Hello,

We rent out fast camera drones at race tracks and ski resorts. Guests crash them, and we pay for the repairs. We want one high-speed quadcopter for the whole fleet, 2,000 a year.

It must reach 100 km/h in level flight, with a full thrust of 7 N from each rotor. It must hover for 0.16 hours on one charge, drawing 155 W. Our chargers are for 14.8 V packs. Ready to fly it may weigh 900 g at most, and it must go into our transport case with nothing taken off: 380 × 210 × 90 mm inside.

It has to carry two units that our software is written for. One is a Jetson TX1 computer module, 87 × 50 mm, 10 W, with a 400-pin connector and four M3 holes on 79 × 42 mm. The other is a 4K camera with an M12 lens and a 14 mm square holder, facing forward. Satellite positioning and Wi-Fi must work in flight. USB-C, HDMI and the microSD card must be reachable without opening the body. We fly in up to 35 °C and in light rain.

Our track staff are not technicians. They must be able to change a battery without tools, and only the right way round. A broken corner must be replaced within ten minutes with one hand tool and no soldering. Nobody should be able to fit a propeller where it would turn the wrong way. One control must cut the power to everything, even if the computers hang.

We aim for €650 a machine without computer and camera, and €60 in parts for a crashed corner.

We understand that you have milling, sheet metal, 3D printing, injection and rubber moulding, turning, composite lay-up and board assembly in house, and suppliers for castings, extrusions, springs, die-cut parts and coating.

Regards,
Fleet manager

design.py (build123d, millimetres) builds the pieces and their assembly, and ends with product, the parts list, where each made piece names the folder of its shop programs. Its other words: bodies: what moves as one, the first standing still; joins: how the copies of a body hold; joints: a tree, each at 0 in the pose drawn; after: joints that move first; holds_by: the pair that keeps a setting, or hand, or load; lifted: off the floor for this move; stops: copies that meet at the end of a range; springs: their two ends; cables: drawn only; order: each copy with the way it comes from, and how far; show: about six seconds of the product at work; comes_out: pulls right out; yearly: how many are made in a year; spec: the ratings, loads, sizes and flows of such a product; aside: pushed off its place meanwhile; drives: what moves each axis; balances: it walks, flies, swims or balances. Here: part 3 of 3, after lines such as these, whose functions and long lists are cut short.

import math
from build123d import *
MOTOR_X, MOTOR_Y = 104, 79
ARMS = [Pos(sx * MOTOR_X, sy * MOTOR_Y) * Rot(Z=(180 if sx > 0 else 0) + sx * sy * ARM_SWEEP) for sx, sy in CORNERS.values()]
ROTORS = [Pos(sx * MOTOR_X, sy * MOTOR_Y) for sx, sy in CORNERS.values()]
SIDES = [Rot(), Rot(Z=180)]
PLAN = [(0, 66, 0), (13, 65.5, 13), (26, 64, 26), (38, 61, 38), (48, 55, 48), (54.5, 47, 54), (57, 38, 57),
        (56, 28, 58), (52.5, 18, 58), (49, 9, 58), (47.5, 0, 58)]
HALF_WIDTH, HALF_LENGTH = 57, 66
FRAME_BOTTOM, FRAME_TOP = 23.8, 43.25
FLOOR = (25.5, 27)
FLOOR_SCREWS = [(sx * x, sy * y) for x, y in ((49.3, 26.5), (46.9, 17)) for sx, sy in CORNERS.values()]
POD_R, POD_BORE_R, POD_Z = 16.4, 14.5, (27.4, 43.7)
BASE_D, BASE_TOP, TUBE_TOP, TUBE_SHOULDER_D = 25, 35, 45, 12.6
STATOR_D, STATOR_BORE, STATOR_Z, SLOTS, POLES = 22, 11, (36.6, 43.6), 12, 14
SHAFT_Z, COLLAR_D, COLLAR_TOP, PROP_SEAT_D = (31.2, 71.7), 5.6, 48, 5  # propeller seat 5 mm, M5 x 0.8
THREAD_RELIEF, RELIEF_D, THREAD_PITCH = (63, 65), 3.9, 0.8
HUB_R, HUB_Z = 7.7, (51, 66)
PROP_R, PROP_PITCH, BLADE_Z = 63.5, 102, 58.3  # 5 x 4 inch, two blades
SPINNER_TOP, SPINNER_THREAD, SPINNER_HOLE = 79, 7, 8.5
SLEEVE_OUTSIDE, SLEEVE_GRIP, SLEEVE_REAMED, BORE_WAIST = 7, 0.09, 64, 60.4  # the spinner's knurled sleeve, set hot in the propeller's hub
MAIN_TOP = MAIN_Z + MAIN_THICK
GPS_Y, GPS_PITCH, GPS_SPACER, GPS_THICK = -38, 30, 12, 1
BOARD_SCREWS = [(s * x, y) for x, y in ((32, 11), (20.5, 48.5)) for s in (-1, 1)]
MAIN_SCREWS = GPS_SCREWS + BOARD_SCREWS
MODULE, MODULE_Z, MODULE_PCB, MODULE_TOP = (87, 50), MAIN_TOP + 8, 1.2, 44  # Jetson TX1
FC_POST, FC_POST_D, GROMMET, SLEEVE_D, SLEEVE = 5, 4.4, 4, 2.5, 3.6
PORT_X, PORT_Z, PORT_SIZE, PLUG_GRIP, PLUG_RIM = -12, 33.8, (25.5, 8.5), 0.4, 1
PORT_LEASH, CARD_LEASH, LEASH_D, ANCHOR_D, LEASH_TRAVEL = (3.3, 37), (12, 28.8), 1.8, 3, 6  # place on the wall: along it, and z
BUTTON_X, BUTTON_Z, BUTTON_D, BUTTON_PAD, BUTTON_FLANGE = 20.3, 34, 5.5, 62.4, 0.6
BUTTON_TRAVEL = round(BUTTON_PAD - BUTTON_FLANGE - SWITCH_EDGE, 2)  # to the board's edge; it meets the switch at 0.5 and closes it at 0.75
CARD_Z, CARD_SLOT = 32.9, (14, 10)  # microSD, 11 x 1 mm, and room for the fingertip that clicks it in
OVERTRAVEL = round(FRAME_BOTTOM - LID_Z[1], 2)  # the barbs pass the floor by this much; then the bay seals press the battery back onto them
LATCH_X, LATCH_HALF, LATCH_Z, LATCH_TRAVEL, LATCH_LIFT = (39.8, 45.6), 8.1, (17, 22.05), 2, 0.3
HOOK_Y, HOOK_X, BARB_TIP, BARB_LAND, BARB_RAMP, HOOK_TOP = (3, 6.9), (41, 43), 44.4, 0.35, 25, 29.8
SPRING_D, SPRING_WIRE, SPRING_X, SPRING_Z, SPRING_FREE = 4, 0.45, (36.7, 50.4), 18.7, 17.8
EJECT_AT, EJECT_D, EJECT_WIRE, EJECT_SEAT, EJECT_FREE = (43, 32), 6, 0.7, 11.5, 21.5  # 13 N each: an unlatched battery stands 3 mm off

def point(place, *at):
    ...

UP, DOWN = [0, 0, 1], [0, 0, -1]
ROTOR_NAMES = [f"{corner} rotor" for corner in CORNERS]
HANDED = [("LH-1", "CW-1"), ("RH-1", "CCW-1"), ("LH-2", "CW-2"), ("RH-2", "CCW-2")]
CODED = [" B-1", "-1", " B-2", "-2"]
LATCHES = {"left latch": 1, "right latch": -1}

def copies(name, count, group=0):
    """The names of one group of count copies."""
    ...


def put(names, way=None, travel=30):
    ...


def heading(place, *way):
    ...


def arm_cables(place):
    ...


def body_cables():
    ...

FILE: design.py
def arm_steps(k):
    """Motor and arm k, each built aside."""
    n, code, outer, inner = k + 1, CODED[k], copies("Bearing outer ring", 2, k), copies("Bearing inner ring", 2, k)
    return [
        # The bell's teeth space the magnets; the finished bell is balanced to G6.3 with putty inside its flare.
        {"group": f"bell {n}", "steps": [put(f"Bell-{n}"), put(f"Flux ring-{n}", DOWN), put(copies("Magnet", POLES, k), DOWN), put(f"Shaft {HANDED[k][0]}", DOWN, 45)]},
        {"group": f"motor {n}", "steps": [put(f"Motor base-{n}"), put([outer[0], inner[0]], DOWN), put([outer[1], inner[1]], UP),
                                          put([f"Stator{code}", f"Winding{code}", f"Motor plug{code}"], UP), put(f"@bell {n}", UP), put(f"Shim-{n}", DOWN), put(f"Shaft clip-{n}", DOWN)]},
        {"group": f"strip {n}", "steps": [put(f"Arm strip-{n}"), put(f"Heat spreader-{n}", UP), put(f"Gap pad-{n}", UP)]},
        # Socket and plug are soldered to the speed controller on the bench, and the three are laid in together. The motor plugs in last, and comes out again by its screws.
        {"group": f"arm {n}", "steps": [put(f"Arm-{n}"), put(copies("Arm insert", 2, k), DOWN), put(copies("Motor limiter", 4, k), DOWN),
                                        put([f"Speed controller-{n}", f"Arm plug{code}", f"Motor socket{code}"], DOWN), put(f"@strip {n}", DOWN),
                                        put(f"@motor {n}", UP), put(copies("Motor screw", 4, k), DOWN),
                                        put(f"Plug seal-{n}", heading(ARMS[k], 1, 0, 0)), put(f"Foot-{n}", DOWN), put(f"Foot screw-{n}", DOWN)]},
        # The propeller is balanced on its spinner's bore, by trimming a blade's tip.
        {"group": f"propeller {n}", "steps": [put(f"Propeller {HANDED[k][1]}"), put(f"Spinner {HANDED[k][0]}", UP)]}]


def arm_joins(k):
    n, shaft = k + 1, f"Shaft {HANDED[k][0]}"
    return [[f"Arm strip-{n}", f"Arm-{n}", "weld"], [f"Stator{CODED[k]}", f"Motor base-{n}", "glue"], [f"Flux ring-{n}", f"Bell-{n}", "glue"], [shaft, f"Bell-{n}", "press"],
            *[[c, f"Flux ring-{n}", "glue"] for c in copies("Magnet", POLES, k)], *[[c, f"Motor base-{n}", "press"] for c in copies("Bearing outer ring", 2, k)],
            [f"Heat spreader-{n}", f"Arm strip-{n}", "glue"], [f"Gap pad-{n}", f"Heat spreader-{n}", "glue"], [f"Spinner {HANDED[k][0]}", f"Propeller {HANDED[k][1]}", "press"],
            # Limiters and inserts are knurled and set hot
            *[[c, f"Arm-{n}", "press"] for c in copies("Motor limiter", 4, k) + copies("Arm insert", 2, k)], *[[c, "Frame floor-1", "press"] for c in copies("Arm limiter", 2, k)]]


def made(folder, material, finish, **more):
    return {"folder": folder, "material": material, "finish": finish, **more}


def bought(name, material, finish, grams, **more):
    return {"bought": name, "material": material, "finish": finish, "grams": grams, **more}


def thread(male, d, pitch, z0, z1):
    return {"male": male, "d": d, "pitch": pitch, "from": [0, 0, z0], "to": [0, 0, z1]}


SHAFT_THREAD = thread(True, PROP_SEAT_D, THREAD_PITCH, THREAD_RELIEF[1], SHAFT_Z[1])
SPINNER_TAP = thread(False, PROP_SEAT_D, THREAD_PITCH, SLEEVE_REAMED, HUB_Z[1] + SPINNER_THREAD)
ON_MAIN_BOARD = [*[f"Arm receptacle{code}" for code in CODED], "Computer socket-1", *copies("Computer standoff", 4), *copies("Controller standoff", 4),
                 "Controller header-1", "Receiver header-1", "Fan header-1", "Camera socket-1"]
BLACK, WHITE, ANODISED, STEEL = "#17181b plastic", "#f1eee8 plastic", "#15171a anodised", "blackened steel"
STATOR_UNIT, STATOR_UNIT_B = [f"wound stator 2207 with 3-pin terminal block, coding {code}, 12 slots, 2400 rpm/V, 14.8 V 24 A" for code in "AB"]
LIMITER = "knurled compression limiter M3 with flange, 4.2 x 2.4"
CAMERA_UNIT = "camera module 13 MP with M12 lens and flat cable, 3.3 V 0.5 W, 1.8 V logic"

product = {
    "name": "Teal high-speed quadcopter",
    "yearly": 2000,
    "pieces": {
        "Frame": made("frame", "PC", "#1c2024 plastic"),
        "Frame floor": made("frame_floor", "PC", "#1c2024 plastic"),
        "Cover": made("cover", "PC", "#c4f2de plastic"),
        "Crown": made("crown", "PC", "#3d4140 plastic"),
        "Cover gasket": made("cover_gasket", "foam", "black foam"),  # closed cells, as the bay seals
        "Bay seal": made("bay_seal", "foam", "black foam"),  # the rear one shuts in the blades, the front one keeps the battery level
        "Camera bracket": made("camera_bracket", "PA6-GF30", BLACK),
        "Light guide": made("light_guide", "PC", "clear"),
        "Power button": made("button", "silicone", "dark grey rubber"),
        "Port flap": made("port_flap", "silicone", "black rubber"),
        "Card plug": made("card_plug", "silicone", "black rubber"),
        "Heat sink": made("heat_sink", "aluminium 6063-T6", "aluminium"),
        "Belly": made("belly", "PC-ABS V0", WHITE),
        "Battery lid": made("battery_lid", "PC-ABS V0", WHITE),
        "Latch": made("latch", "acetal (POM)", WHITE),
        "Eject spring": made("eject_spring", "stainless steel 304", "stainless steel"),
        "Latch spring": made("latch_spring", "stainless steel 304", "stainless steel"),
        "Lower pad": made("lower_pad", "foam", "dark grey foam"),
        "Cell plate": made("cell_plate", "FR4", "#c8c79a plastic"),
        "Upper pad": made("upper_pad", "foam", "dark grey foam"),
        "Arm": made("arm", "PC", BLACK),
        "Arm strip": made("arm_strip", "PC", BLACK),
        "Heat spreader": made("heat_spreader", "aluminium 5052-H32", ANODISED),
        "Foot": made("foot", "PC", BLACK),
        "Motor base": made("motor_base", "aluminium 6061-T6", "aluminium"),
        "Bell": made("bell", "aluminium 6061-T6", ANODISED),
        "Flux ring": made("flux_ring", "mild steel S235", STEEL),
        # The LH pair is cut left-handed. Each propeller is fast on its spinner and driven by the thread alone, so drag tightens it,
        # it goes on by hand, and it fits only a motor of its own hand. Threads are listed without their hand
        # Spinners, and screws that go into metal, carry a dry nylon patch: no liquid thread lock, which would craze the polycarbonate
        "Shaft RH": made("shaft_rh", "stainless steel 420", "stainless steel", threads=[SHAFT_THREAD]),
        "Shaft LH": made("shaft_lh", "stainless steel 420", "stainless steel", threads=[SHAFT_THREAD]),
        "Spinner RH": made("spinner_rh", "aluminium 6061-T6", ANODISED, threads=[SPINNER_TAP]),
        "Spinner LH": made("spinner_lh", "aluminium 6061-T6", ANODISED, threads=[SPINNER_TAP]),
        "Propeller CW": made("propeller_cw", "PA6-GF30", BLACK),
        "Propeller CCW": made("propeller_ccw", "PA6-GF30", BLACK),
        "Main board": made("main_board", "FR4", "green plastic"),
        "Flight controller": made("flight_controller", "FR4", "green plastic"),
        "Speed controller": made("speed_controller", "FR4", "green plastic"),
        "Battery board": made("battery_board", "FR4", "green plastic"),
        "Stator": bought(STATOR_UNIT, "electrical steel M270-35A", "steel", 7.7),
        "Stator B": bought(STATOR_UNIT_B, "electrical steel M270-35A", "steel", 7.7),
        "Winding": bought(STATOR_UNIT, "copper", "copper", 5.5),
        "Winding B": bought(STATOR_UNIT_B, "copper", "copper", 5.5),
        "Magnet": bought("neodymium arc magnet N52SH 7 x 4.1 x 1.1", "neodymium", "nickel", 0.25),
        "Bearing outer ring": {"bought": "BEARING 684"},
        "Bearing inner ring": {"bought": "BEARING 684"},
        "Shim": bought("brass shim washer 4 x 5.5 x 0.3", "brass C260", "brass", 0.03),
        "Shaft clip": bought("circlip DIN 471 4 x 0.4", "spring steel", STEEL, 0.04, flexible=True),
        "Motor plug": bought(STATOR_UNIT, "PA6", BLACK, 0.3),
        "Motor plug B": bought(STATOR_UNIT_B, "PA6", BLACK, 0.3),
        "Motor socket": bought("3-way socket for 1.8 mm pins, coding A, 25 A, with side leads", "PA6", BLACK, 0.4),
        "Motor socket B": bought("3-way socket for 1.8 mm pins, coding B, 25 A, with side leads", "PA6", BLACK, 0.4),
        **{f"Arm plug{name}": bought(f"keyed plug, coding {code}, 2 power contacts 30 A and 2 signal contacts", "PA6", "yellow plastic", 1.6) for name, code in (("", "A"), (" B", "B"))},
        **{f"Arm receptacle{name}": bought(f"board receptacle, coding {code}, 2 power contacts 30 A and 2 signal contacts", "PA6", "yellow plastic", 1.2)
           for name, code in (("", "A"), (" B", "B"))},
        "Motor limiter": bought(LIMITER, "aluminium 7075-T6", "aluminium", 0.07),
        "Arm limiter": bought(LIMITER, "aluminium 7075-T6", "aluminium", 0.07),
        "Gap pad": bought("conformable thermal gap pad 8 x 13.6 x 1, insulating, 6 W/mK", "silicone", "light blue rubber", 0.3),
        "Cell thermistor": bought("NTC thermistor 10k, bead 1.5 x 5 on a twin lead", "PA6", BLACK, 0.05),
        "Plug seal": bought("O-ring 8 x 1 NBR, laid round an oval", "rubber NBR", "black rubber", 0.03),
        "Camera": bought(CAMERA_UNIT, "PC", BLACK, 5),
        "Lens": bought(CAMERA_UNIT, "glass", "#232a3a plastic", 0.1),
        "Lens seal": {"bought": "ORING 12x1.5"},
        # The bare module: the heat sink takes the place of its transfer plate
        "Computer": bought("Nvidia Jetson TX1 computer module 87 x 50, 14.8 V 10 W", "FR4", "#1d3a26 plastic", 30),
        "Computer socket": bought("400-pin board socket, 8 x 50 at 1.27, 8 mm stack", "PA6", BLACK, 4),
        "Computer standoff": bought("solder-on standoff M3 x 8", "brass C360", "tin", 1.1, threads=[thread(False, 3, 0.5, MODULE_Z - MAIN_TOP, 0)]),
        "Controller standoff": bought("solder-on standoff M2 x 5", "brass C360", "tin", 0.5, threads=[thread(False, 2, 0.4, FC_POST, 0)]),
        "Thermal pad": bought("soft thermal pad 23 x 23 x 1, 6 W/mK", "silicone", "light blue rubber", 1.5),
        "Fan": bought("fan 30 x 30 x 6, 5 V 0.6 W", "PBT-GF30", BLACK, 5),
        "Satellite receiver": bought("GPS receiver with compass and 18 mm patch antenna, 5 V 0.2 W", "FR4", "#cdb48c plastic", 9),
        "Receiver spacer": bought("hexagon spacer M2 x 12, male and female, 4 across flats", "brass C360", "brass", 1.2,
                                  threads=[thread(True, 2, 0.4, 0, -5), thread(False, 2, 0.4, GPS_SPACER, GPS_SPACER - 6)]),
        "Inlet mesh": bought("water-repellent vent mesh 43 x 7.6, notched, with an adhesive rim", "PET", BLACK, 0.05),
        "Antenna": bought("flexible Wi-Fi antenna 16 x 9, self-adhesive, with U.FL lead", "PET", BLACK, 0.4),
        "Grommet": bought("damping grommet for M2, 4.8 x 4", "silicone", "blue rubber", 0.06),
        "Grommet sleeve": bought("spacer tube for M2, 2.5 x 3.6", "brass C260", "brass", 0.05),
        "Controller header": bought("JST SH 10-way header with plug", "PA6", "white plastic", 0.3),
        "Receiver header": bought("JST SH 6-way header with plug", "PA6", "white plastic", 0.2),
        "Fan header": bought("JST SH 2-way upright header with plug", "PA6", "white plastic", 0.1),
        "Camera socket": bought("flat cable socket, 15 ways at 0.5", "PA6", "white plastic", 0.2),
        "Cell": bought("lithium polymer pouch cell 6.7 x 35 x 88, 3.7 V 1800 mAh 60 C", "lithium polymer", "aluminium", 43),
        "Battery plug": bought("blade battery connector, 3 blades of 35 A a pole and 2 short signal blades", "PA6", BLACK, 3),
        "Battery socket": bought("blade battery socket, 3 ways of 35 A a pole, a charging way and 2 signal ways", "PA6", BLACK, 3),
        "Arm screw": {"bought": "ISO7380 M3x8", "finish": STEEL},
        "Sink screw": {"bought": "ISO7380 M3x10", "finish": STEEL},
        "Motor screw": {"bought": "ISO7380 M3x6", "finish": STEEL},
        "Cover screw": {"bought": "ISO7380 M2.5x6", "finish": STEEL},
        "Camera screw": {"bought": "ISO7380 M2.5x6", "finish": STEEL},
        "Fan screw": {"bought": "ISO7380 M2.5x10", "finish": STEEL},
        "Board screw": {"bought": "ISO7045 M2x5"},
        "Controller screw": {"bought": "ISO7045 M2x8"},
        "Receiver screw": {"bought": "ISO7045 M2x5"},
        "Floor screw": {"bought": "TAPPING 2.2x6.5"},
        "Battery screw": {"bought": "TAPPING 2.2x6.5"},
        "Foot screw": {"bought": "TAPPING 2.2x9.5"},
        "Arm insert": {"bought": "INSERT M3x5"},
        "Cover insert": {"bought": "INSERT M2.5x4"},
        "Bracket insert": {"bought": "INSERT M2.5x4"},
        "Board insert": {"bought": "INSERT M2x3"},
    },
    "bodies": {
        "frame": ["Frame-1"],
        **{name: [f"Bell-{k + 1}", f"Flux ring-{k + 1}", f"Shim-{k + 1}", f"Shaft clip-{k + 1}", f"Shaft {hand}", f"Spinner {hand}", f"Propeller {turn}",
                  *copies("Magnet", POLES, k), *copies("Bearing inner ring", 2, k)] for k, (name, (hand, turn)) in enumerate(zip(ROTOR_NAMES, HANDED))},
        "battery": ["Belly-1", "Battery lid-1", "Lower pad-1", "Cell plate-1", "Upper pad-1", "Battery board-1", "Battery socket-1",
                    *copies("Cell", 4), *copies("Battery screw", 2), *copies("Latch spring", 2), *copies("Eject spring", 2), "Cell thermistor-1"],
        **{name: [f"Latch-{k + 1}"] for k, name in enumerate(LATCHES)},
        "port flap": ["Port flap-1"], "card plug": ["Card plug-1"], "power button": ["Power button-1"],
    },
    "joins": [
        ["Crown-1", "Cover-1", "glue"], ["Lens-1", "Camera-1", "glue"],
        ["Light guide-1", "Frame-1", "glue"], ["Cover gasket-1", "Cover-1", "glue"],
        *[[c, "Frame floor-1", "glue"] for c in copies("Bay seal", 2)], *[[c, "Frame-1", "glue"] for c in copies("Inlet mesh", 2) + copies("Antenna", 2)],
        ["Thermal pad-1", "Heat sink-1", "glue"],  # it clings by its own tack
        ["Controller header-2", "Flight controller-1", "solder"], ["Battery plug-1", "Main board-1", "solder"],
        ["Battery lid-1", "Belly-1", "weld"],  # ultrasonic, as the arm strips; the energy directors are drawn as moulded, before they melt
        *[[c, "Battery lid-1", "glue"] for c in copies("Eject spring", 2)],  # the closed end coil lies in a drop of silicone
        ["Cell thermistor-1", "Cell-1", "glue"],
        *[[c, "Cell plate-1", "glue"] for c in copies("Cell", 2)], *[[upper, lower, "glue"] for lower, upper in zip(copies("Cell", 2), copies("Cell", 2, 1))],  # tape
        ["Cell plate-1", "Lower pad-1", "glue"], ["Lower pad-1", "Belly-1", "glue"], ["Upper pad-1", "Battery lid-1", "glue"], ["Battery socket-1", "Battery board-1", "solder"],
        *[[c, "Battery board-1", "solder"] for c in copies("Cell", 4)], *[[c, "Main board-1", "solder"] for c in ON_MAIN_BOARD],
        # The inserts are knurled and set hot, not pressed cold
        *[[c, "Frame floor-1", "press"] for c in copies("Board insert", len(MAIN_SCREWS))],
        *[[c, "Cover-1", "press"] for c in copies("Cover insert", 4)], *[[c, "Camera bracket-1", "press"] for c in copies("Bracket insert", 2)],
        *[join for k in range(4) for join in arm_joins(k)],
    ],
    "joints": [
        *[{"name": name, "type": "hinge", "on": "frame", "moves": name, "at": point(place, 0, 0, TUBE_TOP), "axis": UP if k % 2 else DOWN}
          for k, (name, place) in enumerate(zip(ROTOR_NAMES, ROTORS))],
        {"name": "battery", "type": "slide", "on": "frame", "moves": "battery", "at": [0, 0, FRAME_BOTTOM], "axis": DOWN, "range": [-OVERTRAVEL, 12], "comes_out": True,
         "lifted": True, "after": {name: LATCH_TRAVEL for name in LATCHES}, "holds_by": ["Latch-1", "Frame floor-1"]},
        *[{"name": name, "type": "slide", "on": "battery", "moves": name, "at": [s * LATCH_X[0], 0, SPRING_Z], "axis": [-s, 0, 0], "range": [0, LATCH_TRAVEL]}
          for name, s in LATCHES.items()],
        # Flap and plug stick in the wall by their oversize, and hang on their leashes when they are pulled out.
        *[{"name": name, "type": "slide", "on": "frame", "moves": name, "at": at, "axis": axis, "range": [0, LEASH_TRAVEL], "holds_by": [f"{name.capitalize()}-1", "Frame-1"]}
          for name, at, axis in (("port flap", [PORT_X, HALF_LENGTH, PORT_Z], [0, 1, 0]), ("card plug", [PLAN[-1][0], 0, CARD_Z], [1, 0, 0]))],
        # The spring of the switch on the main board brings the button back.
        {"name": "power button", "type": "slide", "on": "frame", "moves": "power button", "at": [BUTTON_X, BUTTON_PAD, BUTTON_Z], "axis": [0, -1, 0], "range": [0, BUTTON_TRAVEL]},
    ],
    "stops": [{"joint": "battery", "at": -OVERTRAVEL, "between": ["Battery lid-1", "Frame-1"]},
              *[{"joint": name, "at": at, "between": [f"{name.capitalize()}-1", "Frame-1"]} for name in ("port flap", "card plug") for at in (0, LEASH_TRAVEL)],
              *[{"joint": "power button", "at": at, "between": ["Power button-1", other]} for at, other in ((0, "Frame-1"), (BUTTON_TRAVEL, "Main board-1"))],
              *[{"joint": name, "at": at, "between": [f"Latch-{k + 1}", other]} for k, name in enumerate(LATCHES) for at, other in ((0, "Belly-1"), (LATCH_TRAVEL, "Battery lid-1"))]],
    "springs": [{"copy": f"Latch spring-{k + 1}", "from": ["battery", [s * SPRING_X[0], 0, SPRING_Z]], "to": [name, [s * SPRING_X[1], 0, SPRING_Z]]}
                for k, (name, s) in enumerate(LATCHES.items())]
               + [{"copy": f"Eject spring-{k + 1}", "from": ["battery", point(side, *EJECT_AT, EJECT_SEAT)], "to": ["frame", point(side, *EJECT_AT, FLOOR[0])]}
                  for k, side in enumerate(SIDES)],

    # 2400 rpm/V is 0.004 N m/A above 1.5 A of idle current: 14 A gives the rated and 24 A the peak torque.
    # A propeller lifts 1.93 N at 14,000 rpm in hover, and 7 N at 27,000 rpm and 19 A; the rest of the peak is for speeding up.
    "drives": [{"joint": name, "by": [f"Stator{CODED[k]}", f"Flux ring-{k + 1}"], "rated": 0.05, "peak": 0.09, "speed": 27000 * 6, "brake": False}
               for k, name in enumerate(ROTOR_NAMES)],
    "balances": True,
    # Rails
    #   VBAT   14.8 V, 11.9 A in hover and 97 A peak: four cells, battery board (125 A fuse, shunt, MOSFETs in the minus lead), blade connector,
    #          main board's planes with 800 uF and a surge clamp. It feeds the four arm receptacles (24 A each) and the computer (0.7 A).
    #          The pack trips at 124 A after 1.3 s, and at once at 176 A. For heat or a low cell it never opens in flight: it reports cells,
    #          current and the stack's temperature on the data blade, and the flight controller throttles back and lands. Charging has its own way and MOSFET.
    #   +5V    3 A, step-down converter on the main board, 0.5 A used: flight controller, satellite receiver, fan, and the two regulators.
    #   +5V_PORTS  3 A, a second converter: USB-C, USB lead and HDMI, each through a switch that limits the current and blocks it backward.
    #   +3V3, +1V8  0.6 A each, switched on by the computer: camera, memory card, lamps, level translator. Flight and speed controllers make their own.
    # Loads
    #   each motor: a 3-pin plug and three 20 AWG phase wires from its arm's speed controller, which senses back-EMF and limits the current to 24 A
    #       by its shunt; there is no encoder and no brake. The controller's 1.9 W at full thrust leave by gap pad and heat spreader, 36 K above the air.
    #   each speed controller: 18 AWG red and black wires and a signal pair from the arm's plug; the throttle comes from the flight controller.
    #   flight controller: straight 10-way ribbon (four throttles, the pack's data, the computer's start, serial link to the computer, return, 5 V).
    #   satellite receiver and compass: 6-way lead to the computer. Antennas: a coaxial lead each. Cell thermistor: twin lead to the battery board.
    #   power button: wired to the pack by the key blade. The pack is off when it is clipped in; a press turns it on, and a press of two seconds opens
    #       its MOSFETs by a timer circuit without firmware, and so cuts drives and all else, whatever the pack's processor, computer and flight controller do.
    "cables": [c for place in ARMS for c in arm_cables(place)] + body_cables(),
    "order": [
        {"group": "camera", "steps": [put("Camera bracket-1"), put(copies("Bracket insert", 2), [0, -1, 0]), put(["Camera-1", "Lens-1"], [0, -1, 0]), put("Lens seal-1", [0, -1, 0])]},
        {"group": "floor", "steps": [put("Frame floor-1"), put(copies("Board insert", len(MAIN_SCREWS)), UP), put(copies("Arm limiter", 8), DOWN), put(copies("Bay seal", 2), DOWN)]},
        {"group": "main board", "steps": [put("Main board-1"), put(ON_MAIN_BOARD, UP), put("Battery plug-1", DOWN)]},
        {"group": "flight controller", "steps": [put("Flight controller-1"), put("Controller header-2", UP), put(copies("Grommet", 4), UP), put(copies("Grommet sleeve", 4), UP)]},
        {"group": "cooler", "steps": [put("Heat sink-1"), put("Thermal pad-1", DOWN), put("Fan-1", UP), put(copies("Fan screw", 2), UP)]},
        {"group": "top", "steps": [put("Cover-1"), put(copies("Cover insert", 4), DOWN), put("Crown-1", UP), put("Cover gasket-1", DOWN)]},
        *[step for k in range(4) for step in arm_steps(k)],
        {"group": "airframe", "steps": [
            put("Frame-1"), put(copies("Antenna", 2), UP), put("Inlet mesh-1", [-1, 0, 0]), put("Inlet mesh-2", [1, 0, 0]),
            {"put": ["Light guide-1"], "path": [[0, -5, 0], [0, 0, 30]]}, {"put": ["Power button-1"], "path": [[0, -5, 0], [0, 0, 30]]},
            {"put": ["@camera"], "path": [[0, 10, 0], [0, 0, 30]]}, put(copies("Camera screw", 2), [0, -1, 0]),
            put("@floor", DOWN), put(copies("Floor screw", len(FLOOR_SCREWS)), DOWN), put("@main board", UP), put(copies("Board screw", len(BOARD_SCREWS)), UP),
            put(copies("Receiver spacer", 2), UP), put("Satellite receiver-1", UP), put(copies("Receiver screw", 2), UP),
            put("@flight controller", UP), put(copies("Controller screw", 4), UP), put("Computer-1", UP), put("@cooler", UP), put(copies("Sink screw", 4), UP),
            put("@top", UP), put(copies("Cover screw", 4), DOWN), put("Port flap-1", [0, 1, 0]), put("Card plug-1", [1, 0, 0]),
            *[step for k, place in enumerate(ARMS) for step in (put(f"@arm {k + 1}", heading(place, -1, 0, 0), 40), put(copies("Arm screw", 2, k), DOWN))],
            *[put(f"@propeller {k + 1}", UP) for k in range(4)]]},
        {"group": "cells", "steps": [put("Battery board-1"), put("Battery socket-1", UP), put(copies("Cell", 2), DOWN), put("Cell thermistor-1", UP), put(copies("Cell", 2, 1), UP)]},
        {"group": "lid", "steps": [put("Battery lid-1"), put("Upper pad-1", DOWN)]},
        *[{"group": f"latch {k + 1}", "steps": [put(f"Latch-{k + 1}"), put(f"Latch spring-{k + 1}", [-s, 0, 0])]} for k, s in enumerate(LATCHES.values())],
        put("Belly-1"), put("@latch 1", UP), put("@latch 2", UP), put("Lower pad-1", UP), put("Cell plate-1", UP), put("@cells", UP), put(copies("Battery screw", 2), UP),
        put("@lid", UP), put(copies("Eject spring", 2), UP),
        # The airframe is pressed onto its battery; the barbs' ramps push the latches aside.
        {**put("@airframe", UP), "aside": {f"Latch-{k + 1}": [-s * (BARB_TIP - HOOK_X[1]), 0, 0] for k, s in enumerate(LATCHES.values())}},
    ],
    "show": [{"light": True, "seconds": 0.5},
             *[{"move": {name: 360 * turns[k % 2] for k, name in enumerate(ROTOR_NAMES)}, "seconds": seconds, "steady": True}
               for turns, seconds in (((1, 1), 1), ((5, 5), 1.5), ((11, 8), 1.5), ((18, 15), 1.5))]],
    "spec": {"size": [2 * (MOTOR_X + PROP_R), 2 * (MOTOR_Y + POD_R), SPINNER_TOP], "grams": 786, "volts": 14.8, "watts": 155, "run_hours": 0.16,
             "loads": [{"on": f"Propeller {turn}", "newtons": 7, "way": UP, "at": point(place, 0, 0, BLADE_Z)} for (_, turn), place in zip(HANDED, ROTORS)]},
}
